**Background**
A maker of switchgear buys copper terminals with two threaded holes. Today they are stamped, then tapped one by one on a bench. It wants a progressive stamping die that turns coil strip into finished terminals, with both holes tapped in the die. We expect to build 12 such tools a year for similar customers.

**Goals**
- One finished terminal a stroke, at 50 strokes a minute or more.
- Terminal: 28.5 x 14 mm with an 11 mm wide tab. It has an M8 x 1 hole and an M3 x 0.5 hole, 9.25 mm apart along the terminal and 3.25 mm across it. The small hole is chamfered, the face marked, and a bead raised across the tab. Threads pass 6H gauges.
- Taps can be changed with the die in the press.
- A missing hole must not break a tap.
- Worn cutting edges come out singly for regrinding.
- The halves cannot be closed the wrong way round.

**Constraints**
- Strip: copper, 35 x 2.5 mm, shear strength about 220 MPa.
- Press: 450 kN, stroke 120 mm, on some presses 130 mm. The ram has T-slots for M16 bolts, 265 mm apart; strap clamps are at hand for both faces.
- Shut height at most 310 mm, footprint at most 380 x 500 mm, mass at most 200 kg for the tool-room hoist.
- Slugs and terminals leave under the die, into trays 45 mm high.
- The press supplies oil mist at 0.2 to 0.3 MPa through 4 mm tubes. It also has the guards.
- Price aim: 45,000 euros a tool.
- Our shop mills, turns, grinds, erodes, welds, bends sheet and prints plastics. Suppliers nearby cast, forge, mould, cut gears, wind springs, harden and coat, and stock standard die parts.

## Design

**What the terminal and the press ask for**

1. **Cutting force.** The two holes, notch, edge trim and blank add up to about 140 mm of cut edge: 140 x 2.5 x 220 = 77 kN. Twelve stripper springs add 12 x 94 N/mm x 10 mm = 11 kN. With forming, marking and chopping I estimate 110 kN, a quarter of the press's rating.

2. **Tapping load.** I allow 3 N m for the M8 tap and 0.5 N m for the M3, to be tested.

**Getting two taps over one strip**

3. **Feed 16.75 mm.** The terminal is 14 mm wide, which leaves a 2.75 mm web. From piercing to chopping is 20 pitches, or 335 mm, so the die fits a 440 mm shoe.

4. **Taps two pitches apart.** One pitch apart, the spindles would be 16.4 mm from each other, less than their 24 mm bearings. Two pitches give 31.6 mm, and the tips of their gears clear by 1 mm.

5. **The ram drives the taps.** A servo unit would need motors, a controller and an interlock with the press in every tool, which works against the price aim. A rack would need a pinion of 10.2 mm pitch diameter for the same 32 mm of stroke a turn: only 8 teeth at module 1.25, badly undercut. I choose a steep four-start screw, 20 mm across with 32 mm lead, pushed through a bronze nut that turns between two bearings.

6. **Ratios.** The nut's 60-tooth gear drives three idlers, then gears of 27 and 18 teeth. A 120 mm stroke gives 120/32 x 60/27 = 8.3 turns of the M8 tap and 12.5 of the M3. Each spindle screws through a nut of its tap's own pitch, so the taps travel 8.3 and 6.25 mm. With the ram up they stand 3.2 and 2.0 mm above the strip.

7. **Drive beside the strip.** The screw's tail runs down through the lower shoe, so on the strip's centre line it would pass through the strip. It stands 120 mm left of the shoe's centre, and the gears reach over. This makes the tool 327 mm wide.

8. **Speed.** The taps need (3 x 2.22) + (0.5 x 3.33) = 8.3 N m at the nut, or 1.6 kN on the screw before friction; I allow 2.3 kN. Over about 1,030 mm² of flank that is 2.2 MPa. At 50 strokes a minute the flanks rub at up to 0.63 m/s, so pv is 1.4 MPa m/s. I take 1.7 as the limit for greased bronze, which gives 60 strokes a minute at 120 mm stroke.

**Moving the strip while taps are in it**

9. **Lift 3 mm.** Sprung lifters raise the strip so that it feeds over the bead. Under the taps a floating plate backs it with about 360 N. Between 8 and 5 mm above bottom the strippers push strip and plate down, and the pitch nuts follow against light springs.

10. **Missing hole.** The pitch nut rises against a spring that starts at 146 N. The M8 tap needs 4.6 mm of rise, and 5.5 mm is there.

11. **Taps out sideways.** Two straps hold the unit's foot. With four screws slackened it slides out to the left. A notched disc on the screw leaves an open U-plate under the upper shoe, and every slot below opens the same way.

**Keeping edges aligned and replaceable**

12. **Two modules.** Entry and exit plates stand either side of the tapping unit, 79 mm apart in the die. One long plate would need a large opening there and would be harder to keep flat in hardening.

13. **Guiding.** Four 25 mm posts with ball cages guide the shoes, and eight 16 mm pins guide the strippers. The bushes meet the cages 47.5 mm above bottom. Posts that guided all 120 mm would end 72.5 mm higher, at 334.5 mm, above the permitted shut height. So the ram alone guides the upper half higher up. One post is offset by 3 mm.

14. **Inserts.** Notch, form, trim, blank and chop have their own D2 inserts, and each pierced hole has its own die button, held by its heel under the notch's insert. In one shared insert, one worn hole would send all three edges to the grinder; a chop edge in the exit die plate would send the whole plate, over 4 kg. The two holes' die edges are only 4.5 mm apart (9.80 mm between centres, less radii of 3.85 and 1.48 mm), so the buttons stand side by side with no web between them, and their walls are 1.9 mm at the thinnest around the edges, and 1.4 mm below the 5 mm land, where the holes widen and the slugs fall free. Cutting takes 2.5 x 220 = 550 N a millimetre of edge. Were a third of that to push sideways on the top millimetre alone, the larger button's wall would see 183 x 3.85 / 1.93 = 365 MPa; hardened D2 bears over 1,500 MPa. Clearance is 0.15 mm a side, but 0.10 mm on the holes to be tapped, for straighter walls. The 2.75 mm punch carries 4.8 kN over 5.9 mm², about 800 MPa, so punches are M2 at 62 HRC.

15. **Parallels, not a solid base.** Four 55 mm parallels leave room for the trays. A solid block of that height would weigh 61 kg against their 19 kg and bring the tool to about 213 kg.

**Making twelve a year**

Twelve tools repay no casting or forging dies, so pieces are cut from bar and plate.
- Shoes, base, clamps, holders (C45): milled; the faces that set heights are ground. Post bores and dowel holes share a set-up.
- Die plates, backings, strippers, inserts, die buttons (D2): milled, hardened, ground, wire-cut. This asks for through openings and start holes.
- Shaped punches (M2): wire-cut from hardened blanks, so each has a constant section with a heel. Only the form punch has a groove across its end, cut from the side.
- Pins, posts, bushes: turned, hardened, ground, with lead-in chamfers.
- Gear case and cover (6061-T6): milled, bearing seats bored in one set-up, anodised with the fits masked.
- Gears (16MnCr5): hobbed, case-hardened, ground.
- Drive screw (42CrMo4): turned, helix milled, nitrided. Drive and pitch nuts are CuSn12 bronze.
- Springs: coiled; relief and follow springs have ground ends.

Bought: ball cages, die springs, bearings, forming taps, ball plungers, shoulder screws, dowels, screws, shims, nipples and mist fittings.

**Order of assembly**

1. Screw the parallels to the lower shoe; press in the posts; add springs, cages and caps.
2. Fit die dowels, backings, lifters and die plates, then bushes, die buttons, inserts and rails.
3. Fit the tapping base, its pins and springs, and the floating plate.
4. Build the gearbox aside: gears with bearings, cover, spindles with pitch nuts, keeper, screw and disc.
5. Fit the clamps slack, slide the unit in and tighten.
6. Build the upper shoe with bushes, U-plate, punches and strippers.
7. Slacken the clamps, draw the unit out and lower the upper half onto the posts. Lift the disc about 10 mm, slide the unit home and tighten the clamps again.

**Check against the brief**

- One terminal a stroke: met by the station layout; to be proved with strip.
- Terminal sizes: width and length missed. A blank takes the size of the die opening, 14 + 2 x 0.15 = 14.3 mm against 14 mm. Only one end is blanked, so the length is 28.5 + 0.15 = 28.65 mm against 28.5 mm, less whatever the bead draws in. The opening and the blank punch must both come in by 0.15 mm on these three sides; the punch's fourth side stays against its thrust gib.
- 50 strokes a minute: met on pv, 1.5 MPa m/s at the 130 mm stroke; nut life to be tested.
- 6H threads: to be tested. The taps pass 2.6 and 1.7 mm through the strip, more than their 2 and 1 mm leads. How well they centre on the holes also needs a trial.
- Stroke 120 and 130 mm: met; at 130 mm the screw still has 39 mm in the nut.
- Press force: 110 kN estimated against 450 kN; to be tested.
- Shut height: met, 274.5 mm. Footprint: met, 327 x 440 mm. Mass: met, 171 kg.
- Trays: met, 55 mm under the shoe in the two bays where slugs and terminals fall. The drive screw dips into the middle bay, so no tray fits there.
- T-slots: met on the left edge, with two slots 266 mm apart and 24 mm wide. The right edge relies on strap clamps.
- Oil mist: met, two fittings for 4 mm tubes.
- Tap change in the press: met; with the ram up the taps stand 3.2 and 2.0 mm clear of the strip, and four slackened screws let the unit out.
- Missing hole: travel is met; tap survival to be tested.
- Edges out singly: met. Each cutting edge has an insert or die button of its own; the two buttons come out once the notch's insert is lifted off them.
- Halves one way only: met; turned round, two posts miss their bushes by 3 mm, and their caps have only 0.5 mm of room a side.
- Price: not costed. The ram drive, bought die parts and machining without special tooling serve it, but the parts list must be priced against the 45,000 euros before release.

Still open: there is no slip clutch, so a seized tap breaks. Either the spindle drives get one, or the buyer must say whether broken taps are bearable; that answer isn't in yet. A trade-off I accept: the relief springs work down to 12.5 mm against 11.25 mm solid, and only with ground ends; unground, they would be solid at 13.75 mm.

design.py (build123d, millimetres) builds the pieces and their assembly, and ends with product, the parts list, where each made piece names the folder of its shop programs. Its other words: bodies: what moves as one, the first standing still; joins: how the copies of a body hold; joints: a tree, each at 0 in the pose drawn; stops: copies that meet at the end of a range; couples: gears, screws, belts and cables; followers: pushed along until they touch; springs: their two ends; order: each copy with the way it comes from, and how far; show: about six seconds of the product at work; part_of: the larger machine; yearly: how many are made in a year; spec: the ratings, loads, sizes and flows of such a product; unit: two parts of one bought reducer or screw; tolerances: datums, sizes and fits that matter, by piece. Part 1 of 3:

FILE: design.py
"""The strip runs toward -y."""
import math
from types import SimpleNamespace as Table

from build123d import *


UP = (Align.CENTER, Align.CENTER, Align.MIN)
CENTRE = [(0, 0)]


def rect(x0, x1, y0, y1):
    return [(x0, y0), (x1, y0), (x1, y1), (x0, y1)]


def around(at, width, length):
    return rect(at[0] - width / 2, at[0] + width / 2, at[1] - length / 2, at[1] + length / 2)


def rounded(points):
    return [(x, y, CORNER_R) for x, y in points]


def polar(radius, angle, at=(0, 0)):
    return at[0] + radius * math.cos(math.radians(angle)), at[1] + radius * math.sin(math.radians(angle))


def heading(a, b):
    return math.degrees(math.atan2(b[1] - a[1], b[0] - a[0]))


def apex(a, b, from_a, from_b):
    """The point to the right of a-b that lies so far from each."""
    base = math.dist(a, b)
    return polar(from_a, heading(a, b) - math.degrees(math.acos((base ** 2 + from_a ** 2 - from_b ** 2) / 2 / base / from_a)), a)


def facing(x, y, z, angle):
    """A place on an upright face; its z axis points out of the face, at this angle from +x."""
    return Pos(x, y, z) * Rot(0, 0, angle) * Rot(0, 90, 0)


def mouth(at, angle, width, z0, z1):
    """The open end of a channel, and the angle from +x at which it opens."""
    return Table(at=at, angle=angle, width=width, z0=z0, z1=z1)


def pairs(offset, *ys):
    """Places on both sides of the modules' centre line."""
    return [(MODULE_X + side * offset, y) for y in ys for side in (-1, 1)]


def across(offset, *xs):
    """Places on both sides of the tapping unit's centre line."""
    return [(x, UNIT_Y + side * offset) for x in xs for side in (-1, 1)]


def mirrored(*half):
    """An outline about the tapping unit's centre line, from (x, half width, corner radius if any)."""
    return [(x, UNIT_Y - w, *r) for x, w, *r in half] + [(x, UNIT_Y + w, *r) for x, w, *r in reversed(half)]


def station(number, offset=(0, 0)):
    return PILOT_X + offset[0], FIRST_Y - number * FEED + offset[1]


# Fasteners (ISO 4762, 7380, 7379, 8734) and fits
PITCH = {3: 0.5, 4: 0.7, 5: 0.8, 6: 1, 8: 1.25, 12: 1.75, 16: 2}
TAP_DRILL = {3: 2.5, 4: 3.3, 5: 4.2, 6: 5, 8: 6.8, 12: 10.2, 16: 14}
THREAD_DEPTH, SIDE_THREAD = {4: 10, 5: 12, 8: 20}, 8
CLEARANCE = {3: 3.4, 4: 4.5, 5: 5.5, 8: 9, 12: 13.5}
COUNTERBORE = {4: 8, 5: 9.5, 8: 14, 12: 20}
CAP_HEAD = {4: (7, 3), 5: (8.5, 4), 8: (13, 6), 12: (18, 10)}  # diameter, key
BUTTON_HEAD = {3: (6.9, 2), 4: (9.4, 2.5), 8: (14, 5)}  # M3 and M4 with a flange
SINK = 8.5  # M8 heads lie this deep
DOWEL_D, UNIT_DOWEL_D, RAIL_DOWEL_D, U_DOWEL_D = 8, 6, 4, 5
RAIL_DOWEL_SEAT, STRIPPER_DOWEL_SEAT = 7.5, 12.5  # a step in the hole shuts these dowels in
SHOULDER_D, SHOULDER_HEAD_D, SHOULDER_HEAD_H = 10, 16, 7
PLAY, TIGHT, BOND, EDGE, DEBURR = 0.04, 0.03, 0.03, 0.8, 0.25
CORNER_R = 1  # takes the edge off the plates' upright corners
SLIP, EASY, LOOSE = 0.03, 0.06, 0.2  # the play of close and of easy slip fits, and of what must not locate
SHOE_ZONE, REAMED_ZONE, GROUND_ZONE, POCKET_PLACE, INSERT_PLACE = 0.04, 0.025, 0.015, 0.02, 0.014  # tolerances
LEAD_IN, LEAD_IN_L = 1.5, 8  # the flare of each mouth that something slides into
DOWEL_OVER, REAM_UNDER, REAM_OVER = 0.01, 0.02, 0.03  # m6 dowels, their drive fit in soft plates, and their slip fit in what lifts off
JOURNAL_OVER, SEAT_OVER, BALL_PRELOAD = 0.005, 0.01, 0.02  # k5 journals, H7 bearing seats, and the main bushes on their balls

# Strip and press
STRIP_T, LIFT, STROKE, LONGEST_STROKE, STRIPPER_TRAVEL = 2.5, 3, 120, 150, 5
CUT_GAP, CORE_GAP = 0.15, 0.1  # the holes to be tapped are cut closer, so that they come out nearly straight
FEED, FIRST_Y, PILOT_X = 16.75, 125, 24
SMALL = (-9.25, 3.25)  # the M3 hole of the terminal, from its M8 hole
LARGE_D, SMALL_D = 7.5, 2.75

# Plates, and the level of each underside with the ram down and the strippers hanging free
PARALLEL_H, SHOE_T, DIE_BACKING_T, DIE_T = 55, 40, 12, 25
STRIPPER_T, STRIPPER_BACKING_T, SPRING_GAP, HOLDER_T, PUNCH_BACKING_T = 25, 17, 18, 25, 20
Z_BACKING = PARALLEL_H + SHOE_T
Z_DIE = Z_BACKING + DIE_BACKING_T
Z_STRIP = Z_DIE + DIE_T
Z_STRIPPER = Z_STRIP + STRIP_T - STRIPPER_TRAVEL
Z_STRIPPER_BACKING = Z_STRIPPER + STRIPPER_T
Z_GAP = Z_STRIPPER_BACKING + STRIPPER_BACKING_T
Z_HOLDER = Z_GAP + SPRING_GAP
Z_PUNCH_BACKING = Z_HOLDER + HOLDER_T
Z_UPPER = Z_PUNCH_BACKING + PUNCH_BACKING_T
SHUT_HEIGHT = Z_UPPER + SHOE_T
APART = 500

# Die set
SHOE_W, SHOE_L, PARALLEL_W = 320, 440, 35
SHOE, PARALLEL = (rounded(around((0, 0), SHOE_W, length)) for length in (SHOE_L, PARALLEL_W))
MODULE_X, MODULE_W, MODULE_END, MODULE_CORNER, UNIT_Y = 14, 156, 211, 9, 11
PARALLEL_YS = (202.5, UNIT_Y + 50, UNIT_Y - 50, -202.5)
PARALLEL_HOLES = [(-143.5, 0), (143.5, 0)]
PARALLEL_SCREWS = [(x, y) for y in PARALLEL_YS for x, _ in PARALLEL_HOLES]
PARALLEL_SINK = 20
POST_X, POST_Y, POST_OFFSET = 115.5, 156, 3  # one post is offset, so that the upper half goes on one way only
POSTS = [(MODULE_X - POST_X, POST_Y - POST_OFFSET), *pairs(POST_X, POST_Y, -POST_Y)[1:]]
POST_D, POST_L, POST_SEAT = 25, 205, 38  # die post 25
POST_SHOULDER_D, POST_SHOULDER_L = 26.5, 70  # seats the post, centres the spring and stops the cage
CAGE_D, CAGE_L, BALL_D, BALL_ROWS, BALLS_A_ROW = 31, 65, 3, 14, 16
CAGE_BORE = POST_D + 0.5  # the acetal stands clear of the post, and only the balls run on it
CAP_D, CAP_T, CAP_RECESS_D, CAP_FLOOR = 30, 8, 20, 3.5
MAIN_BUSH_D, MAIN_BUSH_L, MAIN_BUSH_PROUD = 44, 58, 20
Z_CAP = Z_BACKING - POST_SEAT + POST_L
CAGE_SPRING = Table(wire=2, outer=31, coils=15, free=120, fitted=Z_CAP - CAGE_L - Z_BACKING)
RAM_SLOT_Y, RAM_SLOT_W, RAM_SLOT_DEPTH, RAM_SLOT_R = 133, 24, 30, 7.5  # for M16 T-bolts
SHANK_HOLE, SETTING_HOLE = (MODULE_X, UNIT_Y), (-144, UNIT_Y)
SUMP_D, SUMP_DEPTH, DRAIN_D, CHANNEL_W, CHANNEL_DEPTH = 18, 21.5, 9, 8, 4
CHANNEL = [(-135, -96.5), (-80, -96.5), (-80, -29), (121, -29)]  # leads the tapping oil to the sump
DRAIN, DRAIN_L = facing(-SHOE_W / 2, CHANNEL[0][1], 23.5, 180), SHOE_W / 2 + CHANNEL[0][0]
VENTS, VENT_D, VENT_W, VENT_DEPTH = [((22, 58), (22, 110)), ((22, -42.5), (22, -140))], 9, 6, 2  # under pilot holes and guides
SHOE_MARKS, SHOE_MARK_D, DIE_MARK_D, MARK_DEPTH = [(-155, 215), (-150, 215), (-155, 210)], 3.5, 2, 2  # datum corners
SLUG_WINDOWS = [rect(-9, 33, 104.5, 136), rect(16.5, 43, -160, -132.5), rect(-9, 39, -186, -166)]  # the last is for the terminals
SLUG_WINDOW_R = 8.5

# Guides, pilots, lifters and springs of the modules
GUIDE_D, GUIDE_PLAY, GUIDE_HEAD_D, BUSH_D, STOP_D, STOP_HEAD_D, HEAD_H = 16, 0.01, 19, 20, 13, 15, 5
OVERCLOSE = 0.2  # a ram set so much too low lands the guide pins on the die backings, before any two tools meet
GUIDE_L = Z_PUNCH_BACKING - Z_DIE - OVERCLOSE
PILOT_HEAD_D, PILOT_PROUD, PILOT_NOSE, PILOT_TIP_D = 9.5, 7, 4.5, 2.5
PIN_D, PIN_HEAD_D, PIN_HEAD_H, PIN_POCKET_D = 4, 6, 3, 6.5
LIFTER_W, LIFTER_L, LIFTER_HEEL_L, LIFTER_PLAY = 5, 12, 15, 0.1
PIN_TRAVEL = LIFT + 0.5  # lifters and shedders can sink below the face
PIN_SPRING = Table(wire=0.7, outer=6, coils=7, free=15, fitted=12)
DIE_SPRING = Table(hole=20, outer=19.2, inner=10.5, fitted=46)  # ISO 10243 heavy, 20 x 51
HANGER_L, LIMIT_BOLT_L = 50, 10
HANGER_ROOM = 3  # in the upper shoe, so that a stripper can ride over a doubled strip
HANGER_SEAT = HANGER_L - SPRING_GAP - HOLDER_T

# Strip rails: the strip's edge, the side that the rail lies on, ends, screws, dowels, and its pocket in the stripper
RAIL_W, RAIL_H, RAIL_LIP, RAIL_UNDERCUT, RAIL_SINK, RAIL_CORNER, STRIP_PLAY = 13, 9, 2, 6, 4.5, 1.5, 0.1
RAIL_POCKET_W, RAIL_POCKET_DEPTH, RAIL_POCKET_R = 18, 7.5, 4
# Before and after the taps, a ball plunger in the right rail holds the lifted strip against the left one
PUSHER = Table(d=5, length=12, ball=3, stroke=0.9, pressed=0.25)
DATUM_PLAY = 0.02


def rail(edge, side, ends, screws, dowels, pocket, step=None, notch=None, play=STRIP_PLAY, pushers=()):
    face, middle, (x0, x1) = edge + side * play, edge + side * RAIL_W / 2, sorted((edge - side * RAIL_LIP, edge + side * RAIL_W))
    return Table(outline=rect(x0, x1, *ends), face=face, side=side, notch=notch,
                 undercut=rect(*sorted((face, face - side * RAIL_W)), ends[0] - RAIL_W, ends[1] + RAIL_W),
                 mouth=mouth((face - side * RAIL_W / 2, ends[1]), 90, RAIL_W, 0, RAIL_UNDERCUT),
                 screws=[(middle, y) for y in screws], dowels=[(middle, y) for y in dowels],
                 pushers=[facing(x1, y, LIFT + STRIP_T / 2, 0) for y in pushers],
                 pockets=[rect(x1 + 0.5 - RAIL_POCKET_W, x1 + 0.5, *pocket), *[step] * bool(step)])


RAILS = {
    "Entry left rail": rail(0, -1, (136.5, 219), (188.5, 159), (200, 148), (134, 225), step=rect(-15.5, -5.5, 132.5, 145)),
    "Entry right rail": rail(35, 1, (132, 219), (190, 154), (201, 172, 143.5), (135, 225), step=rect(32.5, 48.5, 128.5, 145)),
    "Middle left rail": rail(2, -1, (53.5, 101.5), (83.5, 70), (93, 60), (51, 105), step=rect(-13.5, -3.5, 95, 106.5), play=DATUM_PLAY),
    "Middle right rail": rail(35, 1, (53.5, 108), (91, 70), (101, 60), (51, 112), pushers=[80.5]),
    "Exit left rail": rail(2, -1, (-113, -30), (-47, -93), (-36, -70, -103.5), (-116, -28.5), play=DATUM_PLAY,
                           notch=[(1, -77, 6), (15, -91), (15, -50), (1, -64, 6)]),
    "Exit right rail": rail(35, 1, (-126, -30), (-47, -106.5), (-36, -76.5, -117.5), (-131, -28.5), pushers=[-67]),
}

# Shaped punches: section, heel and length
PUNCH_L = Z_PUNCH_BACKING - Z_STRIPPER - 0.5
COIN_L = Z_PUNCH_BACKING - Z_STRIP - STRIP_T  # just reaches the top of the strip
NOTCH_Y = 113.75  # the notch punch trims one feed off the strip's edge; the shoulder that it leaves is fed against the pitch stop
NOTCH = Table(outline=[(-4, NOTCH_Y), (13.5, NOTCH_Y), (13.5, 119.5), (2, 119.5), (2, NOTCH_Y + FEED), (-4, NOTCH_Y + FEED)],
              heel=rect(-6, -4, 116, 128), length=PUNCH_L)
PITCH_STOP = Table(outline=[(-5, 109), (1.5, 109), (1.5, NOTCH_Y - DATUM_PLAY), (-3.5, NOTCH_Y - DATUM_PLAY)],  # dovetailed in the insert
                   heel=rect(-4, 0.5, 107, 109), length=DIE_T + RAIL_UNDERCUT + 0.5)
MARK = Table(outline=rect(12.5, 16.5, 68.5, 73), heel=rect(10.5, 12.5, 68.5, 73), length=COIN_L + 0.2)
FORM = Table(outline=rect(-1.5, 11.5, -134, -118.5), heel=rect(-3.5, -1.5, -131, -121), length=COIN_L)
TRIM = Table(outline=[(30.5, -153.5), (37, -153.5), (37, -136.5), (32.5, -136.5), (32.5, -149.5), (30.5, -149.5)],
             heel=rect(37, 39, -151, -140), length=PUNCH_L)
BLANK = Table(outline=[(11, -183.5), (27, -183.5), (30.5, -180), (30.5, -173), (27, -169.5), (11, -169.5)],
              heel=rect(30.5, 33.5, -180, -173), length=PUNCH_L + 0.3)  # pushes each terminal right through the land
GIB = Table(outline=rect(7.5, 11, -186.5, -166.5), heel=rect(5.5, 7.5, -183, -170), length=COIN_L + 2)  # backs the blanking punch
CHOP = Table(outline=[(5.5, -213.5), (34.5, -213.5), (34.5, -211), (36.5, -207.5), (3.5, -207.5), (5.5, -211)],
             heel=rect(10, 30, -207.5, -205.5), length=PUNCH_L)
BLANK_GUIDE = Table(outline=rect(11 + PLAY / 2, 35, -186.5, -166.5), heel=rect(35, 37.5, -182, -171), length=STRIPPER_T)
HEEL_ROOM, HEEL_ROOM_R = 2.5, 3
SHANK_D, SHANK_HEAD_D, LARGE_HEAD_D, POINT_L, POINT_GUIDE_L = 5, 7, 10, 13, 4  # round punches
BEAD_X, BEAD_R, GAUGE_W, GAUGE_H, HOLE_CHAMFER = 5.25, 1.5, 3.3, 2, 0.3
BEAD_RELIEF, BEAD_RELIEF_DEPTH, BEAD_RELIEF_R = rect(1.5, 10.5, -187, -128), 3, 3.5
BURR_RELIEF, BURR_RELIEF_D = (15.5, -126.5), 5
CHUTE, CHUTE_Y, CHUTE_ANGLE = rect(2, 38, -10, 0), -206.5, 20  # throws the chopped scrap out of the die backing
SCALLOP, SCALLOP_D = (-23, -217), 15

# Die inserts: outline, cutting openings and their land, round holes, and the screws that go through their ears into the backing
LAND, RELIEF, LEDGE, LEDGE_D = 5, 0.5, 2.5, {3: 7.5, 4: 10.5}
EAR_ROOM = 0.25  # the ears stand clear of the die plate, so that only an insert's sides locate it
PILOT_HOLE_D = LARGE_D + 2 * CUT_GAP
PIERCE_INSERT = Table(outline=rect(-7.5, 32.5, 103, 134.5), openings=[NOTCH.outline], land=LAND, screws=[(-11.5, 120), (38, 126)], thread=4,
                      holes=[(station(0), LARGE_D + 2 * CORE_GAP), (station(1), PILOT_HOLE_D), (station(0, SMALL), SMALL_D + 2 * CORE_GAP)])
FORM_INSERT = Table(outline=rect(-1.5, 8.5, -134, -118.5), openings=[], screws=[(-4.3, -126.25)], thread=3, holes=[])
TRIM_INSERT = Table(outline=rect(18, 39.5, -165.5, -133.5), openings=[TRIM.outline], land=LAND, screws=[(43.5, -146)], thread=4,
                    holes=[(station(16), PILOT_HOLE_D), (station(17), PILOT_HOLE_D)])
BLANK_INSERT = Table(outline=rect(-4, 36.5, -188, -165.5), openings=[BLANK.outline, rect(-0.5, 12, -184.5, -168.5)], land=2,
                     screws=[(40.5, -173.5), (21, -192)], thread=4, holes=[])
# Its front is the chop edge, and stands behind two lips of the die plate
CHOP_INSERT = Table(outline=rect(-0.5, 40.5, CHOP.outline[-2][1] + CUT_GAP - SLIP / 2, -200), openings=[],
                    screws=[(8, -196), (34, -196)], thread=4, holes=[])
# The pierced holes' own edges, side by side in the pierce insert, which holds them down by their heels
DIE_BUTTONS = {
    "Large die button": Table(outline=rect(18.2, 30, 118.5, 132), heel=rect(20, 28, 116.5, 119.5), hole=PIERCE_INSERT.holes[0]),
    "Small die button": Table(outline=rect(11, 18.2, 124.5, 132), heel=rect(9, 12, 126, 130.5), hole=PIERCE_INSERT.holes[2]),
}

DIE_GAP, STRIPPER_GAP = 79, 74
LEFT, RIGHT = MODULE_X - MODULE_W / 2, MODULE_X + MODULE_W / 2
BRACKET_HOLES = [(facing(LEFT, y, 5.5, 180), 5, 11) for y in (-91, -103)]  # place, thread and depth, in the exit die plate's side


def module(side, pilots, **features):
    inner, end = UNIT_Y + side * STRIPPER_GAP / 2, side * MODULE_END
    upper = [(LEFT, inner + side * MODULE_CORNER), (LEFT + MODULE_CORNER, inner), (RIGHT, inner), (RIGHT, end), (LEFT, end)]
    return Table(lower=rounded(rect(LEFT, RIGHT, *sorted((UNIT_Y + side * DIE_GAP / 2, end)))), upper=rounded(upper[::side]),
                 pilots=[station(k) for k in pilots], shedders=[station(k + 0.5, (-1, 0)) for k in pilots[:-1]], **features)


ENTRY = module(1, range(1, 5), pilot_d=LARGE_D, pilot_holes=[station(k) for k in range(2, 5)],
               screws=pairs(65, 197, 129, 60.5), guides=pairs(61.5, 167.5, 91), dowels=pairs(42.5, 163, 92.5),
               stops=pairs(42.5, 187, 129, 71), marks=[(88, 207)], rails=list(RAILS.values())[:4],
               flat_lifters=[(7.5, 195.5), (29, 195.5), (7.5, 159), (29, 159), (8.5, 86)], round_lifters=[(30, 100)],
               inserts=[PIERCE_INSERT], punches=[NOTCH, MARK],
               round_punches=[(station(0), LARGE_D, LARGE_HEAD_D), (station(0, SMALL), SHANK_D, SHANK_HEAD_D),
                              (station(2, SMALL), SHANK_D, SHANK_HEAD_D)],
               springs=pairs(36, 190, 128, 66), hangers=pairs(50, 147, 109))
EXIT = module(-1, range(10, 18), pilot_d=6.9, pilot_holes=[station(k) for k in range(10, 16)],
              screws=pairs(65, -39.5, -117.5, -197.5), guides=pairs(61.5, -77, -168), dowels=pairs(42.5, -81.5, -163),
              stops=pairs(42.5, -55.5, -121.5, -187.5), marks=[(88, -32), (83.5, -32), (88, -36.5)], rails=list(RAILS.values())[4:],
              flat_lifters=[(8.5, -51), (8.5, -84.5), (13, -126)], round_lifters=[(30, -51), (30, -84.5), (30, -118)],
              inserts=[FORM_INSERT, TRIM_INSERT, BLANK_INSERT, CHOP_INSERT], punches=[FORM, TRIM, BLANK, GIB, CHOP], round_punches=[],
              springs=pairs(36, -50, -121, -190), hangers=pairs(50, -99, -145))
BOTH = Table(**{name: places + vars(EXIT)[name] for name, places in vars(ENTRY).items() if isinstance(places, list)})
UPPER_DOWELS = ENTRY.dowels[::3] + EXIT.dowels[::3]  # the other holes take reference pins while the bushes are bonded
RAIL_SCREWS = [at for r in RAILS.values() for at in r.screws]
RAIL_DOWELS = [at for r in RAILS.values() for at in r.dowels]
INSERT_SCREWS = PIERCE_INSERT.screws + TRIM_INSERT.screws + BLANK_INSERT.screws + CHOP_INSERT.screws

# Tapping unit, pushed home. Its heights count from the underside of the gear case
DRIVE = (-120, UNIT_Y)
DRAWN_OUT, UNIT_TRAVEL = 20, 48
CASE_H, COVER_T, COVER_WEB, FOOT_H, DRIVE_W, FOOT_W, CASE_CORNER, HEAD_R = 53, 16, 8, 4, 94, 100, 2.5, 4
HEAD_W = STRIPPER_GAP - 1
CASE_X0, NECK_X, HEAD_X0, HEAD_X1 = DRIVE[0] - DRIVE_W / 2, DRIVE[0] + DRIVE_W / 2, -67.5, 54
HEAD_BLOCK = mirrored((HEAD_X0, HEAD_W / 2, HEAD_R), (HEAD_X1, HEAD_W / 2, HEAD_R))


def drive_block(width):
    """Half of the drive housing's outline, its corners cut at 45 degrees."""
    flat = DRIVE_W / 2 - CASE_CORNER
    return [(CASE_X0, flat), (CASE_X0 + width / 2 - flat, width / 2), (NECK_X - width / 2 + flat, width / 2), (NECK_X, flat)]


NECK = [(*drive_block(HEAD_W)[2], 10), (HEAD_X1, HEAD_W / 2, HEAD_R)]
DRIVE_BLOCK = mirrored(*drive_block(DRIVE_W))
CASE_OUTLINE, FOOT_OUTLINE = (mirrored(*drive_block(w)[:3], *NECK) for w in (DRIVE_W, FOOT_W))
COVER_SCREWS = across(36.5, -156.5, -83.5) + across(28, -59, 45.5)
COVER_DOWELS = across(38.5, -143, -97) + across(28, -44, -10.5)
SPINDLE_HOLE_D, COLLAR_HOLE_D = 13, 28
DISC_D, DISC_T, NOTCHES, NOTCH_W, NOTCH_R, NOTCH_ANGLE, SQUARE, SQUARE_RELIEF_D = 65, 8, 10, 8.2, 29.5, 14, 18, 4
NOTCH_FLARE = NOTCH_ANGLE + 1  # lets the index pin in as the unit slides home
CAP_NUT_D, CAP_NUT_H, CAP_NUT_FLATS, CAP_NUT_ANGLE = 25, 14, 20, 27
STUD_D, STUD_PITCH, STUD_L, STUD_NECK_D, SQUARE_H, CAP_NUT_THREAD = 8, 1, 8.5, 6.5, DISC_T - 2, 10

# Drive of the tapping unit
SCREW_D, SCREW_ROOT_D, SCREW_L, LEAD, STARTS, GROOVE_W, SCREW_PLAY = 20, 12.5, 178, 32, 4, 5.15, 0.15
COLLAR_D, COLLAR_H, RUN_OUT, RUN_OUT_D, ROOT_R = 26, 2.5, 7, 12, 1.6
NUT_BORE, SKIRT_D, SKIRT_L, SKIRT_ROOM, GEAR_SEAT_D, GEAR_SEAT_FLATS = 15.2, 29, 22, 0.2, 34, 31
GREASE_Z, GREASE_W, GREASE_DEPTH, GREASE_HOLE_D = 21.5, 5, 1, 3  # a groove round the nut's skirt feeds two holes into its thread
GEAR_M, GEAR_W, GEAR_HUB, BACKLASH, MAIN_TEETH, IDLER_TEETH = 1.25, 10, 2, 0.1, 60, 25
NUT_BEARING = Table(bore=30, outer=55, width=13, ring=38, shoulder=37, relief=46)  # 6006
IDLER_BEARING = Table(bore=8, outer=16, width=5, ring=10.6, shoulder=10.4, relief=13)  # 688
PINION_BEARING = Table(bore=15, outer=24, width=5, ring=17.9, shoulder=17.5, relief=21)  # 6802
RING_ROOM, END_PLAY, SEAT_CHAMFER = 0.7, 0.2, 0.5  # over the drive nut's bearing, a shim chosen at assembly takes up the end play
CAVITY_H = GEAR_W + 2 * GEAR_HUB
CAVITY_FLOOR = CASE_H - CAVITY_H
GREASE_HOLES = [facing(*polar(SKIRT_D / 2, a), GREASE_Z - CAVITY_FLOOR, a) for a in (0, 180)]
# Stock forming taps, with shanks and squares to JIS B 4430; how far each stands out of its spindle, and the teeth of its gear
TAPS = [Table(at=station(6), d=8, pitch=1, length=70, thread=12, shank=6.2, square=5, square_l=8, proud=12, teeth=27),
        Table(at=station(8, SMALL), d=3, pitch=0.5, length=46, thread=9, shank=4, square=3.2, square_l=6, proud=11, teeth=18)]
SPINDLES = [tap.at for tap in TAPS]
FIRST_IDLER = polar(GEAR_M * (MAIN_TEETH + IDLER_TEETH) / 2, 3, DRIVE)
LAST_IDLER = apex(*SPINDLES, *[GEAR_M * (IDLER_TEETH + tap.teeth) / 2 for tap in TAPS])
IDLERS = [FIRST_IDLER, apex(FIRST_IDLER, LAST_IDLER, *[GEAR_M * IDLER_TEETH] * 2), LAST_IDLER]
SHAFTS = [([DRIVE], NUT_BEARING, 80), (IDLERS, IDLER_BEARING, 36),  # with the cavity's diameter
          (SPINDLES[:1], PINION_BEARING, 38), (SPINDLES[1:], PINION_BEARING, 32)]

# Spindles and pitch nuts
SPINDLE_Z, SPINDLE_L, SPINDLE_D, SPINDLE_HEX, HEX_L, CENTRE_HOLE_D = 6, 74, 8.9, 8, 13, 2.5
NOSE_D, NOSE_L, PITCH_SCREW_D, PITCH_SCREW_L, STEM_D, STEM_L = 12.4, 5.5, 14, 7.5, 12, 39
KEYWAY_W, KEYWAY_DEPTH, KEY_PLAY = 4, 1.5, 0.1
STEM_Z = NOSE_L + PITCH_SCREW_L
KEEPER, KEEPER_T, KEEPER_R, KEEPER_FLOOR, KEEPER_HOLE_D, COUNTERSINK_D = rect(-4, 43, -20, 38.5), 13, 7, 1, 17.5, 9.2
KEEPER_SCREWS = [(2.5, 14), (36.5, 5)]
PITCH_NUT_D, PITCH_NUT_H, PITCH_NUT_Z, NUT_POCKET_H, NUT_PASSAGE_D = 17, 25, 3.5, 32, 18
FLANGE_L, FLANGE_W, FLANGE_T, FLANGE_R, FLANGE_CHAMFER = 30, 21, 2.5, 6.5, 0.3
FLANGE_Z = KEEPER_T - FLANGE_T
WASHER = Table(bore=18, outer=25, width=1)
RELIEF_SPRING = Table(wire=2.5, outer=23.5, hole=25.5, coils=2.5, free=26.5, fitted=NUT_POCKET_H - KEEPER_T - WASHER.width)  # ends ground; 146 N start the tap
FOLLOW_SPRING = Table(wire=1.2, outer=20, hole=20.5, coils=2, free=16.5, fitted=FLANGE_Z - KEEPER_FLOOR)  # ends ground; 11 N carry nut and spindle

# Ports in the gear case's far faces, as place, thread and depth
# Oil mist blows straight on the raised taps. With the drive screw down, the same ways lead a key to the taps' set screws
MIST_Z, MIST_D = SPINDLE_Z + NOSE_L / 2, 2.5
MIST_PORTS = [(facing(HEAD_X1, y, MIST_Z, 0), 5, HEAD_X1 - KEEPER[1][0] + 1) for _, y in SPINDLES]
MIST_WAYS = [(facing(KEEPER[1][0], y, MIST_Z, 0), MIST_D, KEEPER[1][0] - x) for x, y in SPINDLES]
NUT_WAY = facing(PITCH_NUT_D / 2, 0, MIST_Z, 0), MIST_D, PITCH_NUT_D / 2
GREASE_PORTS = [(facing(DRIVE[0], UNIT_Y + DRIVE_W / 2, GREASE_Z, 90), 6, 35), (facing(HEAD_X1, 9.5, CAVITY_FLOOR + 5, 0), 6, 25)]
PRY_SLOTS, PRY_DEPTH = [around((DRIVE[0], UNIT_Y + DRIVE_W / 2 + 3), 16, 14), around((HEAD_X1 + 3, UNIT_Y), 14, 16)], 2
STOP_PIN, STOP_PIN_L, STOP_PIN_PROUD, TAIL_HOLE_D = (-150, UNIT_Y + 28), 20, 6, 24

# The tapping base's pedestal carries the unit, and so the drive's thrust. The floating plate only backs the strip under the taps
BASE_T, STRIP_ROOM = 20, 0.5  # the room over and beside the lifted strip
FLOAT_TRAVEL = LIFT + STRIP_ROOM
Z_FLOAT = Z_BACKING + BASE_T + FLOAT_TRAVEL
Z_UNIT = Z_STRIP + LIFT + STRIP_T + STRIP_ROOM
PEDESTAL_X, PEDESTAL_W, PEDESTAL_H, FLOAT_END = -72, 134, Z_UNIT - Z_BACKING, 116
FLOAT_T, FLOAT_W = Z_UNIT - STRIP_ROOM - Z_FLOAT, DIE_GAP - 1
PEDESTAL = [(-SHOE_W / 2, PEDESTAL_W / 2, 2), (PEDESTAL_X, PEDESTAL_W / 2, 2)]
BASE_OUTLINE = mirrored(*PEDESTAL, (PEDESTAL_X, FLOAT_W / 2, 9.5), (FLOAT_END, FLOAT_W / 2, 3))
FLOAT_OUTLINE = mirrored((PEDESTAL_X + 1, FLOAT_W / 2, 3), (FLOAT_END, FLOAT_W / 2, 3))
WAY_OUT = -SHOE_W / 2 - 15  # all slots for what hangs out of the unit run out on this side
BETWEEN_TAPS = 8.5
FLOAT_GUIDES = [*across(16.5, 97.5), (-58, BETWEEN_TAPS)]
FLOAT_PIN_D, FLOAT_PIN_L, FLOAT_PIN_SEAT, FLOAT_BUSH_D = 12, 50, 11, 17
LIMIT_BOLTS = [(83, UNIT_Y), (-39, BETWEEN_TAPS)]
FLOAT_SPRINGS, FLOAT_SPRING_SEAT = across(22, -22, 62), 18
FLOAT_SPRING = Table(wire=2, outer=19, hole=20, coils=7, free=65, fitted=46)  # four give 360 N, more than both taps push
BASE_SCREWS = across(34, -135, -92) + [(0, UNIT_Y), (44, UNIT_Y)]
GROOVE_X, STRIP_W = 18.5, 33  # the notched strip
STRIP_GROOVE = around((GROOVE_X, UNIT_Y), STRIP_W + 2 * STRIP_ROOM, FLOAT_W + 30)
GROOVE_MOUTH = mouth((GROOVE_X, UNIT_Y + FLOAT_W / 2), 90, STRIP_W + 2 * STRIP_ROOM, FLOAT_T - STRIP_T, FLOAT_T)
CASE_MOUTH = mouth((GROOVE_X, UNIT_Y + HEAD_W / 2), 90, STRIP_W + 2 * STRIP_ROOM, -STRIP_T, 0)
TAP_SLOT_ROOM, TAP_SLOT_DEPTH, TAP_CHANNEL = 3, 10, rect(WAY_OUT, PEDESTAL_X + 15, -10, 31)
CLAMP_X, CLAMP_Y, CLAMP_L, CLAMP_BACK, CLAMP_H = -116, 56, 88, 10, 14
CLAMP_HEEL, CLAMP_RELIEF, REBATE_W = 3, 0.5, 12
CLAMP_SCREW_XS, CLAMP_DOWEL_XS = (-131, -82), (-118.5, -94.5)
CLAMP_SCREWS, CLAMP_DOWELS = across(CLAMP_Y, *CLAMP_SCREW_XS), across(CLAMP_Y, *CLAMP_DOWEL_XS)

# U-plate, about the drive screw
U_R, U_MOUTH_R, U_LEGS, U_BACK, U_T, U_CORNER, U_SINK, SLIT_W = 46, 24.5, 23, 44, 26, 4, 5.5, 0.4
U_RECESS_R, U_PLAY = DISC_D / 2 + 0.2, 0.6
U_LIP = U_T - CAP_NUT_H - DISC_T - U_PLAY
U_MOUTH = mouth((-U_LEGS, 0), 180, 2 * U_RECESS_R, U_LIP, U_T)
U_SCREWS = [polar(40, a) for a in (-65, 65, -30, 30)] + [(-12, -39.5), (-12, 39.5)]
U_DOWELS = [(0, -40.5), (0, 40.5)]
U_SLITS = list(zip(U_SCREWS[:2] + U_SCREWS[4:], U_DOWELS * 2))  # the wire's way from the screw holes through the dowel holes
INDEX_PIN, INDEX_PIN_SEAT = polar(NOTCH_R, NOTCH_ANGLE), 29


# Features
def outline(points, radius=0, grow=0):
    """A polygon, grown all round; a third number at a corner is its own radius."""
    with BuildSketch(mode=Mode.PRIVATE) as sketch:
        Polygon(*[p[:2] for p in points], align=None)
        if grow:
            offset(amount=grow, kind=Kind.INTERSECTION)
        if radius:
            fillet(sketch.vertices(), radius)
        for x, y, r in (p for p in points if len(p) == 3):
            fillet(sketch.vertices().sort_by_distance((x, y, 0))[0], r)
    return sketch.sketch


def slot(a, b, width):
    with BuildSketch(mode=Mode.PRIVATE) as sketch:
        with Locations(((a[0] + b[0]) / 2, (a[1] + b[1]) / 2)):
            SlotCenterToCenter(math.dist(a, b), width, rotation=heading(a, b))
    return sketch.sketch


def hexagon(flats):
    return outline([polar(flats / math.sqrt(3), 30 + 60 * k) for k in range(6)])


def pad(sketch, z0, z1, mode=Mode.ADD):
    extrude(sketch.moved(Pos(0, 0, z0)), z1 - z0, dir=(0, 0, 1), mode=mode)


def cut(sketch, z0, z1):
    pad(sketch, z0, z1, Mode.SUBTRACT)


def slab(sketch, thickness, low=EDGE, high=EDGE):
    """A plate with the edges of both faces chamfered."""
    pad(sketch, 0, thickness)
    chamfer(edges().group_by(Axis.Z)[0], low)
    chamfer(edges().group_by(Axis.Z)[-1], high)


def break_edges(side=-1):
    """Of all that has been cut so far into the top, or, with 0, into the underside."""
    chamfer([edge for face in faces().group_by(Axis.Z)[side] for wire in face.inner_wires() for edge in wire.edges()], DEBURR)


def lead_in(m):
    """Flares a channel's mouth all round."""
    inward = Plane((*m.at, (m.z0 + m.z1) / 2), x_dir=polar(1, m.angle + 90), z_dir=polar(-1, m.angle))
    section = outline(around((0, 0), m.width + 2 * LEAD_IN, m.z1 - m.z0 + 2 * LEAD_IN))
    extrude(inward * section, LEAD_IN_L, taper=heading((0, 0), (LEAD_IN_L, LEAD_IN)), mode=Mode.SUBTRACT)


def holes(places, d, z0, z1):
    with Locations(*[(x, y, min(z0, z1)) for x, y in places]):
        Cylinder(d / 2, abs(z1 - z0), align=UP, mode=Mode.SUBTRACT)


def blind_threads(places, size, z, way=-1):
    """Tapped from z, and drilled three pitches further."""
    holes(places, size, z, z + way * THREAD_DEPTH[size])
    holes(places, TAP_DRILL[size], z, z + way * (THREAD_DEPTH[size] + 3 * PITCH[size]))


def side_hole(place, d, depth):
    with Locations(place * Pos(0, 0, -depth)):
        Cylinder(d / 2, depth, align=UP, mode=Mode.SUBTRACT)


def side_threads(ports):
    for place, size, depth in ports:
        side_hole(place, size, SIDE_THREAD)
        side_hole(place, TAP_DRILL[size], depth)


def blind_dowels(places, d, z, depth):
    """Reamed from z for a drive fit, and drilled a little further; a negative depth goes down."""
    holes(places, d - REAM_UNDER, z, z + depth)
    holes(places, d - 0.2, z, z + depth + math.copysign(2, depth))


def counterbores(places, size, z0, z1, depth=SINK):
    """For screws that enter at z0."""
    holes(places, CLEARANCE[size], z0, z1)
    holes(places, COUNTERBORE[size], z0, z0 + math.copysign(depth, z1 - z0))


def dowel_seats(places, d, z0, z1, depth):
    """For dowels that enter at z0; a smaller hole goes on to z1 for a drift."""
    holes(places, d - 1, z0, z1)
    holes(places, d, z0, z0 + math.copysign(depth, z1 - z0))


def turned(*profile, mode=Mode.ADD):
    """Revolves a profile of (diameter, z) that is closed along the axis."""
    points = [(0, profile[0][1]), *[(d / 2, z) for d, z in profile if d], (0, profile[-1][1])]
    revolve(Plane.XZ * outline(points), Axis.Z, mode=mode)


def rod(d, z0, z1, low=0, high=0):
    """The profile of one diameter, with a chamfer at either end."""
    return list(dict.fromkeys([(d - 2 * low, z0), (d, z0 + low), (d, z1 - high), (d - 2 * high, z1)]))


def gear_outline(teeth):
    """Involute teeth of 20 degrees, with a tooth on +x."""
    pitch_r = GEAR_M * teeth / 2
    base, root, tip = pitch_r * math.cos(math.radians(20)), pitch_r - 1.25 * GEAR_M, pitch_r + GEAR_M

    def involute(r):
        angle = math.acos(min(1, base / r))
        return math.tan(angle) - angle

    def flank(r, tooth, side):
        half = (math.pi * GEAR_M - BACKLASH) / 4 / pitch_r + involute(pitch_r) - involute(r)
        return polar(r, 360 * tooth / teeth + side * math.degrees(half))

    with BuildLine(mode=Mode.PRIVATE) as tooth:
        for side in (-1, 1):
            ThreePointArc(*[flank(r, 0, side) for r in (max(base, root), pitch_r, tip)])
            if base > root:
                Line(flank(root, 0, side), flank(base, 0, side))
        RadiusArc(flank(tip, 0, -1), flank(tip, 0, 1), -tip)
        RadiusArc(flank(root, 0, 1), flank(root, 1, -1), -root)
    return Face(Wire([edge.rotate(Axis.Z, 360 * k / teeth) for k in range(teeth) for edge in tooth.edges()]))


def helical_grooves(d0, d1, width, z0, turns, radius=0):
    """Left-hand square grooves; the first begins on +x with its lower flank at z0."""
    path = Edge.make_helix(LEAD, LEAD, d0 / 2, lefthand=True)
    groove = Solid.sweep((Plane.XZ * outline(rect(d0 / 2, d1 / 2, 0, width), radius)).face(), path, is_frenet=True)
    for start in range(STARTS):
        for turn in range(turns):
            add(Pos(0, 0, z0 + turn * LEAD) * Rot(0, 0, 360 * start / STARTS) * groove, mode=Mode.SUBTRACT)


# Die set
def make_parallel():
    with BuildPart() as bar:
        slab(outline(PARALLEL), PARALLEL_H)
        counterbores(PARALLEL_HOLES, 12, 0, PARALLEL_H, PARALLEL_SINK)
    return bar.part


def oil_channel():
    with BuildSketch(mode=Mode.PRIVATE) as sketch:
        with BuildLine():
            FilletPolyline(*CHANNEL, radius=CHANNEL_W / 2 + 1)
            offset(amount=CHANNEL_W / 2)
        make_face()
    return sketch.sketch


def oil_branch():
    """Runs under both taps to the channel."""
    return slot(SPINDLES[0], polar(56, heading(*SPINDLES), SPINDLES[0]), CHANNEL_W - 1)


def way_out(at, width):
    """Room for what hangs out of the tapping unit, from home until it is off the die."""
    return slot(at, (WAY_OUT, at[1]), width)


def slotted(points):
    """An outline with the slot for the drive screw's tail."""
    with BuildSketch(mode=Mode.PRIVATE) as sketch:
        add(outline(points))
        add(way_out(DRIVE, TAIL_HOLE_D), mode=Mode.SUBTRACT)
        fillet(sketch.vertices().sort_by_distance((WAY_OUT, UNIT_Y, 0))[:2], CORNER_R)
    return sketch.sketch


def make_lower_shoe():
    top = SHOE_T
    with BuildPart() as shoe:
        slab(slotted(SHOE), top)
        cut(oil_channel(), top - CHANNEL_DEPTH, top)
        holes(CHANNEL[:1], SUMP_D, top - SUMP_DEPTH, top)
        holes(PARALLEL_SCREWS, 12, 0, top)  # also take eye bolts from above
        break_edges()
        holes(POSTS, POST_D, 0, top)
        holes(LIMIT_BOLTS, SHOULDER_HEAD_D + 1, 0, top)
        for window in SLUG_WINDOWS:
            cut(outline(window, SLUG_WINDOW_R), 0, top)
        break_edges(0)
        blind_threads(BOTH.screws + BASE_SCREWS, 8, top)
        holes(BOTH.dowels, DOWEL_D - REAM_UNDER, 0, top)
        holes(FLOAT_GUIDES, FLOAT_PIN_D, 0, top)
        holes(BOTH.guides, VENT_D, 0, top)
        for ends in VENTS:
            cut(slot(*ends, VENT_W), top - VENT_DEPTH, top)
        holes(FLOAT_SPRINGS, FLOAT_SPRING.hole, top - FLOAT_SPRING_SEAT, top)
        holes(BOTH.flat_lifters, PIN_POCKET_D, top + PIN_TRAVEL - PIN_SPRING.fitted, top)
        holes(BOTH.round_lifters, PIN_POCKET_D, top + DIE_BACKING_T - PIN_HEAD_H - PIN_SPRING.fitted, top)
        cut(oil_branch(), top - CHANNEL_DEPTH, top)
        side_hole(DRAIN, DRAIN_D, DRAIN_L)
        holes(SHOE_MARKS, SHOE_MARK_D, top - MARK_DEPTH, top)
    return shoe.part


def upper_shoe_outline():
    x0, x1 = -SHOE_W / 2, RAM_SLOT_DEPTH - SHOE_W / 2
    points = list(SHOE)
    for y in (RAM_SLOT_Y, -RAM_SLOT_Y):
        y0, y1 = y + RAM_SLOT_W / 2, y - RAM_SLOT_W / 2
        points += [(x0, y0, 5), (x1, y0, RAM_SLOT_R), (x1, y1, RAM_SLOT_R), (x0, y1, 5)]
    return outline(points)


def on_drive(places):
    return [(DRIVE[0] + x, DRIVE[1] + y) for x, y in places]


def make_upper_shoe():
    with BuildPart() as shoe:
        slab(upper_shoe_outline(), SHOE_T)
        holes(POSTS, MAIN_BUSH_D, 0, SHOE_T)
        counterbores(BOTH.screws, 8, SHOE_T, 0)
        holes(UPPER_DOWELS, DOWEL_D - REAM_UNDER, 0, SHOE_T)
        holes(BOTH.hangers, CLEARANCE[8], 0, SHOE_T)  # for the hangers' key
        holes(BOTH.hangers, SHOULDER_HEAD_D + 1, 0, HANGER_ROOM)
        holes([SHANK_HOLE], 16, 0, SHOE_T)
        holes([SETTING_HOLE], CLEARANCE[8], 0, SHOE_T)
        blind_threads(on_drive(U_SCREWS), 5, 0, 1)
        holes(on_drive(U_DOWELS), U_DOWEL_D - REAM_UNDER, 0, SHOE_T)
        holes(on_drive([INDEX_PIN]), DOWEL_D - REAM_UNDER, 0, SHOE_T)
    return shoe.part


def make_guide_post():
    with BuildPart() as post:
        track = POST_SEAT + POST_SHOULDER_L
        turned((POST_D - 1, 0), *rod(POST_D + TIGHT, 2, POST_SEAT), *rod(POST_SHOULDER_D, POST_SEAT, track), *rod(POST_D, track, POST_L, high=1))
        blind_threads(CENTRE, 8, POST_L)
    return post.part


def make_post_cap():
    with BuildPart() as cap:
        turned(*rod(CAP_D, 0, CAP_T))
        fillet(cap.edges().sort_by(Axis.Z)[-1], 2)
        holes(CENTRE, CAP_RECESS_D, CAP_FLOOR, CAP_T)
        holes(CENTRE, CLEARANCE[8], 0, CAP_FLOOR)
    return cap.part


def bush(bore, seat, length):
    """A plain bush that is bonded into its seat."""
    with BuildPart() as sleeve:
        turned(*rod(seat - BOND, 0, length))
        holes(CENTRE, bore, 0, length)
        chamfer(sleeve.edges().filter_by(GeomType.CIRCLE), (seat - bore) / 10)
    return sleeve.part


def make_main_bush():
    return bush(CAGE_D - BALL_PRELOAD, MAIN_BUSH_D, MAIN_BUSH_L)


def make_guide_bush():
    return bush(GUIDE_D, BUSH_D, DIE_T)


def make_float_bush():
    return bush(FLOAT_PIN_D, FLOAT_BUSH_D, FLOAT_T)


def make_spring(spring):
    with BuildPart() as coil:
        Cylinder(spring.outer / 2, spring.fitted, align=UP)
        holes(CENTRE, spring.outer - 2 * spring.wire, 0, spring.fitted)
    return coil.part


# Lower half of a module
def lifter_room(at):
    return outline(around(at, LIFTER_W + 2, LIFTER_HEEL_L + 2), 1)


def chute():
    return Pos(0, CHUTE_Y, DIE_BACKING_T) * Rot(-CHUTE_ANGLE, 0, 0) * outline(CHUTE)


def insert_body(insert):
    return outline(insert.outline, 0.5, -SLIP / 2)


def insert_outline(insert, play=SLIP, ear_room=EAR_ROOM):
    """With an ear under each screw."""
    (x0, y0), _, (x1, y1), _ = insert.outline
    with BuildSketch(mode=Mode.PRIVATE) as sketch:
        add(outline(insert.outline, grow=-play / 2))
        for x, y in insert.screws:
            add(slot((x, y), (min(max(x, x0 + 1), x1 - 1), min(max(y, y0 + 1), y1 - 1)), LEDGE_D[insert.thread] - 2 * ear_room))
        fillet([v for v in sketch.vertices() if x0 <= round(v.X, 3) <= x1 and y0 <= round(v.Y, 3) <= y1], 0.5)
    return sketch.sketch


def insert_pockets(m):
    return [shape for insert in m.inserts for shape in (outline(insert.outline), insert_outline(insert, 0, 0))]


def make_die_backing(m):
    top = DIE_BACKING_T
    with BuildPart() as plate:
        slab(outline(m.lower), top)
        holes(m.screws + m.pilot_holes, CLEARANCE[8], 0, top)
        holes(m.dowels, DOWEL_D + LOOSE / 2, 0, top)
        holes(m.guides, VENT_D, 0, top)
        holes(m.round_lifters, PIN_POCKET_D, 0, top)
        for at in m.flat_lifters:
            cut(lifter_room(at), 0, top)
        for insert in m.inserts:
            holes(insert.screws, insert.thread, 0, top)
            for opening in insert.openings:
                cut(outline(opening, 1, 2 * RELIEF), 0, top)
            for at, d in insert.holes:
                holes([at], math.ceil(d + 2 * RELIEF), 0, top)
        if m is EXIT:
            extrude(chute(), 2 * top, both=True, mode=Mode.SUBTRACT)
    return plate.part


def make_die_plate(m):
    top = DIE_T
    with BuildPart() as plate:
        slab(outline(m.lower), top)
        counterbores(m.screws, 8, top, 0)
        holes(m.dowels, DOWEL_D + DOWEL_OVER + SLIP, 0, top)
        holes(m.guides, BUSH_D, 0, top)
        holes(m.stops, STOP_D, 0, top)
        holes(m.pilot_holes, PILOT_HOLE_D, 0, top)
        break_edges()
        holes(m.stops, STOP_HEAD_D + 0.5, 0, HEAD_H)
        holes(m.round_lifters, PIN_D, 0, top)
        holes(m.marks, DIE_MARK_D, top - MARK_DEPTH, top)
        for at in m.flat_lifters:
            cut(outline(around(at, LIFTER_W, LIFTER_L)), 0, top)
        for r in m.rails:
            blind_threads(r.screws, 4, top)
            holes(r.dowels, RAIL_DOWEL_D, 0, top)
        for pocket in insert_pockets(m):
            cut(pocket, 0, top)
        if m is ENTRY:
            holes([station(2, SMALL)], SHANK_D, 0, top)
            holes([station(2, SMALL)], SHANK_HEAD_D + 0.5, 0, HEAD_H)
        else:
            cut(outline(CHOP.outline, grow=CUT_GAP), 0, top)
            holes([SCALLOP], SCALLOP_D, 0, top)
            side_threads(BRACKET_HOLES)
    return plate.part


def make_insert(insert):
    with BuildPart() as block:
        pad(insert_body(insert), 0, DIE_T)
        if insert is FORM_INSERT:  # a bead, and a gauge that backs the end of the tab
            (x0, y0), _, (_, y1), _ = insert.outline
            pad(outline(rect(x0, x0 + GAUGE_W, y0, y1)), DIE_T, DIE_T + GAUGE_H)
            with Locations((BEAD_X, (y0 + y1) / 2, DIE_T)):
                Cylinder(BEAD_R, y1 - y0, rotation=(90, 0, 0))
            pad(insert_body(insert), 0, DIE_T + GAUGE_H, Mode.INTERSECT)
        pad(insert_outline(insert), 0, DIE_T - LEDGE)
        holes(insert.screws, LEDGE_D[insert.thread], DIE_T - LEDGE, DIE_T + GAUGE_H)
        holes(insert.screws, CLEARANCE[insert.thread], 0, DIE_T)
        for opening in insert.openings:
            cut(outline(opening, grow=CUT_GAP), 0, DIE_T)
            cut(outline(opening, 0.5, CUT_GAP + RELIEF), 0, DIE_T - insert.land)
        for at, d in insert.holes:
            holes([at], d, 0, DIE_T)
            holes([at], round(d + 2 * RELIEF, 1), 0, DIE_T - insert.land)
        if insert is PIERCE_INSERT:
            cut(outline(PITCH_STOP.outline, grow=SLIP / 2), 0, DIE_T)
            cut(outline(PITCH_STOP.heel, RELIEF, RELIEF), 0, HEAD_H)
            for button in DIE_BUTTONS.values():
                cut(outline(button.outline), 0, DIE_T)
                cut(outline(button.heel, RELIEF, RELIEF), 0, HEAD_H)
    return block.part


def make_die_button(button):
    at, d = button.hole
    with BuildPart() as block:
        pad(outline(button.outline, 0.5, -SLIP / 2), 0, DIE_T)
        pad(outline(button.heel), 0, HEAD_H)
        holes([at], d, 0, DIE_T)
        holes([at], round(d + 2 * RELIEF, 1), 0, DIE_T - LAND)
    return block.part


def pitch_stop_ramp():
    """Seen along x. It leads the notch punch past the stop's top edge, above the lifted strip."""
    face, top = NOTCH_Y - DATUM_PLAY, PITCH_STOP.length
    return outline([(face + DEBURR, top - 2), (face + 2, top + 1), (face - 2 * DEBURR, top + 1)])

def make_pitch_stop():
    with BuildPart() as stop:
        pad(outline(PITCH_STOP.outline, 0.2), 0, PITCH_STOP.length)
        pad(outline(PITCH_STOP.heel), 0, HEAD_H)
        extrude(Plane.YZ * pitch_stop_ramp(), RAIL_W, both=True, mode=Mode.SUBTRACT)
    return stop.part


def make_chamfer_anvil():
    with BuildPart() as anvil:
        cone = SMALL_D + 2 * HOLE_CHAMFER
        turned(*rod(SHANK_HEAD_D, 0, HEAD_H), *rod(SHANK_D - PLAY / 2, HEAD_H, DIE_T, high=0.3), (cone, DIE_T), (cone - 2, DIE_T + 1))
    return anvil.part


def make_stop_button():
    with BuildPart() as button:
        turned(*rod(STOP_HEAD_D, 0, HEAD_H), *rod(STOP_D - LOOSE, HEAD_H, DIE_T + STRIP_T, high=0.5))
    return button.part


def rail_outline(r):
    with BuildSketch(mode=Mode.PRIVATE) as sketch:
        add(outline(r.outline))
        chamfer(sketch.vertices().group_by(Axis.Y)[-1], RAIL_CORNER)  # leads the strip in
        if r.notch:
            add(outline(r.notch), mode=Mode.SUBTRACT)
    return sketch.sketch


def make_rail(r):
    with BuildPart() as bar:
        pad(rail_outline(r), 0, RAIL_H)
        cut(outline(r.undercut), 0, RAIL_UNDERCUT)
        lead_in(r.mouth)
        for place in r.pushers:
            side_hole(place, PUSHER.d, RAIL_W + RAIL_LIP)
        counterbores(r.screws, 4, RAIL_H, 0, RAIL_SINK)
        dowel_seats(r.dowels, RAIL_DOWEL_D, 0, RAIL_H, RAIL_DOWEL_SEAT)
    return bar.part


def lifter_side():
    """The flat lifter seen along x: heel, stem, and a ramp at each end for the strip."""
    heel, stem, top = LIFTER_HEEL_L / 2, (LIFTER_L - LIFTER_PLAY) / 2, DIE_T + LIFT
    half = [(heel, PIN_TRAVEL - DIE_BACKING_T), (heel, 0), (stem, 0), (stem, top - 1), (stem - 1.5, top)]
    return outline(half + [(-y, z) for y, z in reversed(half)])


def make_flat_lifter():
    with BuildPart() as lifter:
        extrude(Plane.YZ * lifter_side(), (LIFTER_W - LIFTER_PLAY) / 2, both=True)
    return lifter.part


def make_spring_pin():
    """Lifter in the die, shedder in the stripper. Its tail guides the spring and ends the travel."""
    with BuildPart() as pin:
        turned(*rod(PIN_D, PIN_TRAVEL - PIN_HEAD_H - PIN_SPRING.fitted, -PIN_HEAD_H, low=0.3), *rod(PIN_HEAD_D, -PIN_HEAD_H, 0),
               *rod(PIN_D - PLAY, 0, DIE_T + LIFT, high=0.8))
    return pin.part


# Upper half of a module, drawn as it works, face down
def make_punch_backing(m):
    top = PUNCH_BACKING_T
    with BuildPart() as plate:
        slab(outline(m.upper), top)
        holes(m.screws, CLEARANCE[8], 0, top)
        holes(m.dowels, DOWEL_D, 0, top)
        holes(m.hangers, SHOULDER_D + 0.5, 0, top)
        holes(m.hangers, SHOULDER_HEAD_D + 1, HANGER_SEAT, top)
    return plate.part


def heel_room(punch):
    return outline(punch.heel, HEEL_ROOM_R, HEEL_ROOM)


def punch_seat(punch):
    return outline(punch.outline, grow=EASY / 2)


def make_punch_holder(m):
    top = HOLDER_T
    with BuildPart() as plate:
        slab(outline(m.upper), top)
        holes(m.screws, 8, 0, top)
        holes(m.dowels, DOWEL_D, 0, top)
        holes(m.guides, GUIDE_D, 0, top)
        holes(m.guides, GUIDE_HEAD_D + 1, top - HEAD_H, top)
        holes(m.hangers, SHOULDER_D + 0.5, 0, top)
        holes(m.springs, DIE_SPRING.hole, 0, top)
        for punch in m.punches:
            cut(punch_seat(punch), 0, top)
            cut(heel_room(punch), top - HEAD_H, top)
        for at, d, head in m.round_punches:
            holes([at], d, 0, top)
            holes([at], head + 0.5, top - HEAD_H, top)
    return plate.part


def make_stripper_backing(m):
    top = STRIPPER_BACKING_T
    with BuildPart() as plate:
        slab(outline(m.upper), top)
        holes(m.screws + m.hangers, 8, 0, top)
        holes(m.dowels[1:3], DOWEL_D, 0, top)
        dowel_seats(m.dowels[::3], DOWEL_D, 0, top, STRIPPER_DOWEL_SEAT)
        holes(m.guides, GUIDE_D + 1, 0, top)
        holes(m.springs, DIE_SPRING.hole, top + SPRING_GAP + HOLDER_T - DIE_SPRING.fitted, top)
        holes(m.shedders, PIN_POCKET_D, 0, PIN_HEAD_H + PIN_SPRING.fitted)
        for punch in m.punches:
            cut(outline(punch.outline, RELIEF, RELIEF), 0, top)
        for at, d, _ in m.round_punches:
            holes([at], d + 2 * RELIEF, 0, top)
    return plate.part


def face_pockets(m):
    """The stripper's room for the rails and the bead, with the depth of each."""
    pockets = [(outline(pocket, RAIL_POCKET_R), RAIL_POCKET_DEPTH) for r in m.rails for pocket in r.pockets]
    return pockets + [(outline(BEAD_RELIEF, BEAD_RELIEF_R), BEAD_RELIEF_DEPTH)] * (m is EXIT)


def punch_guide(punch):
    """The mark punch cuts nothing, so the stripper guides it loosely."""
    return outline(punch.outline, grow=(LOOSE if punch is MARK else EASY) / 2)
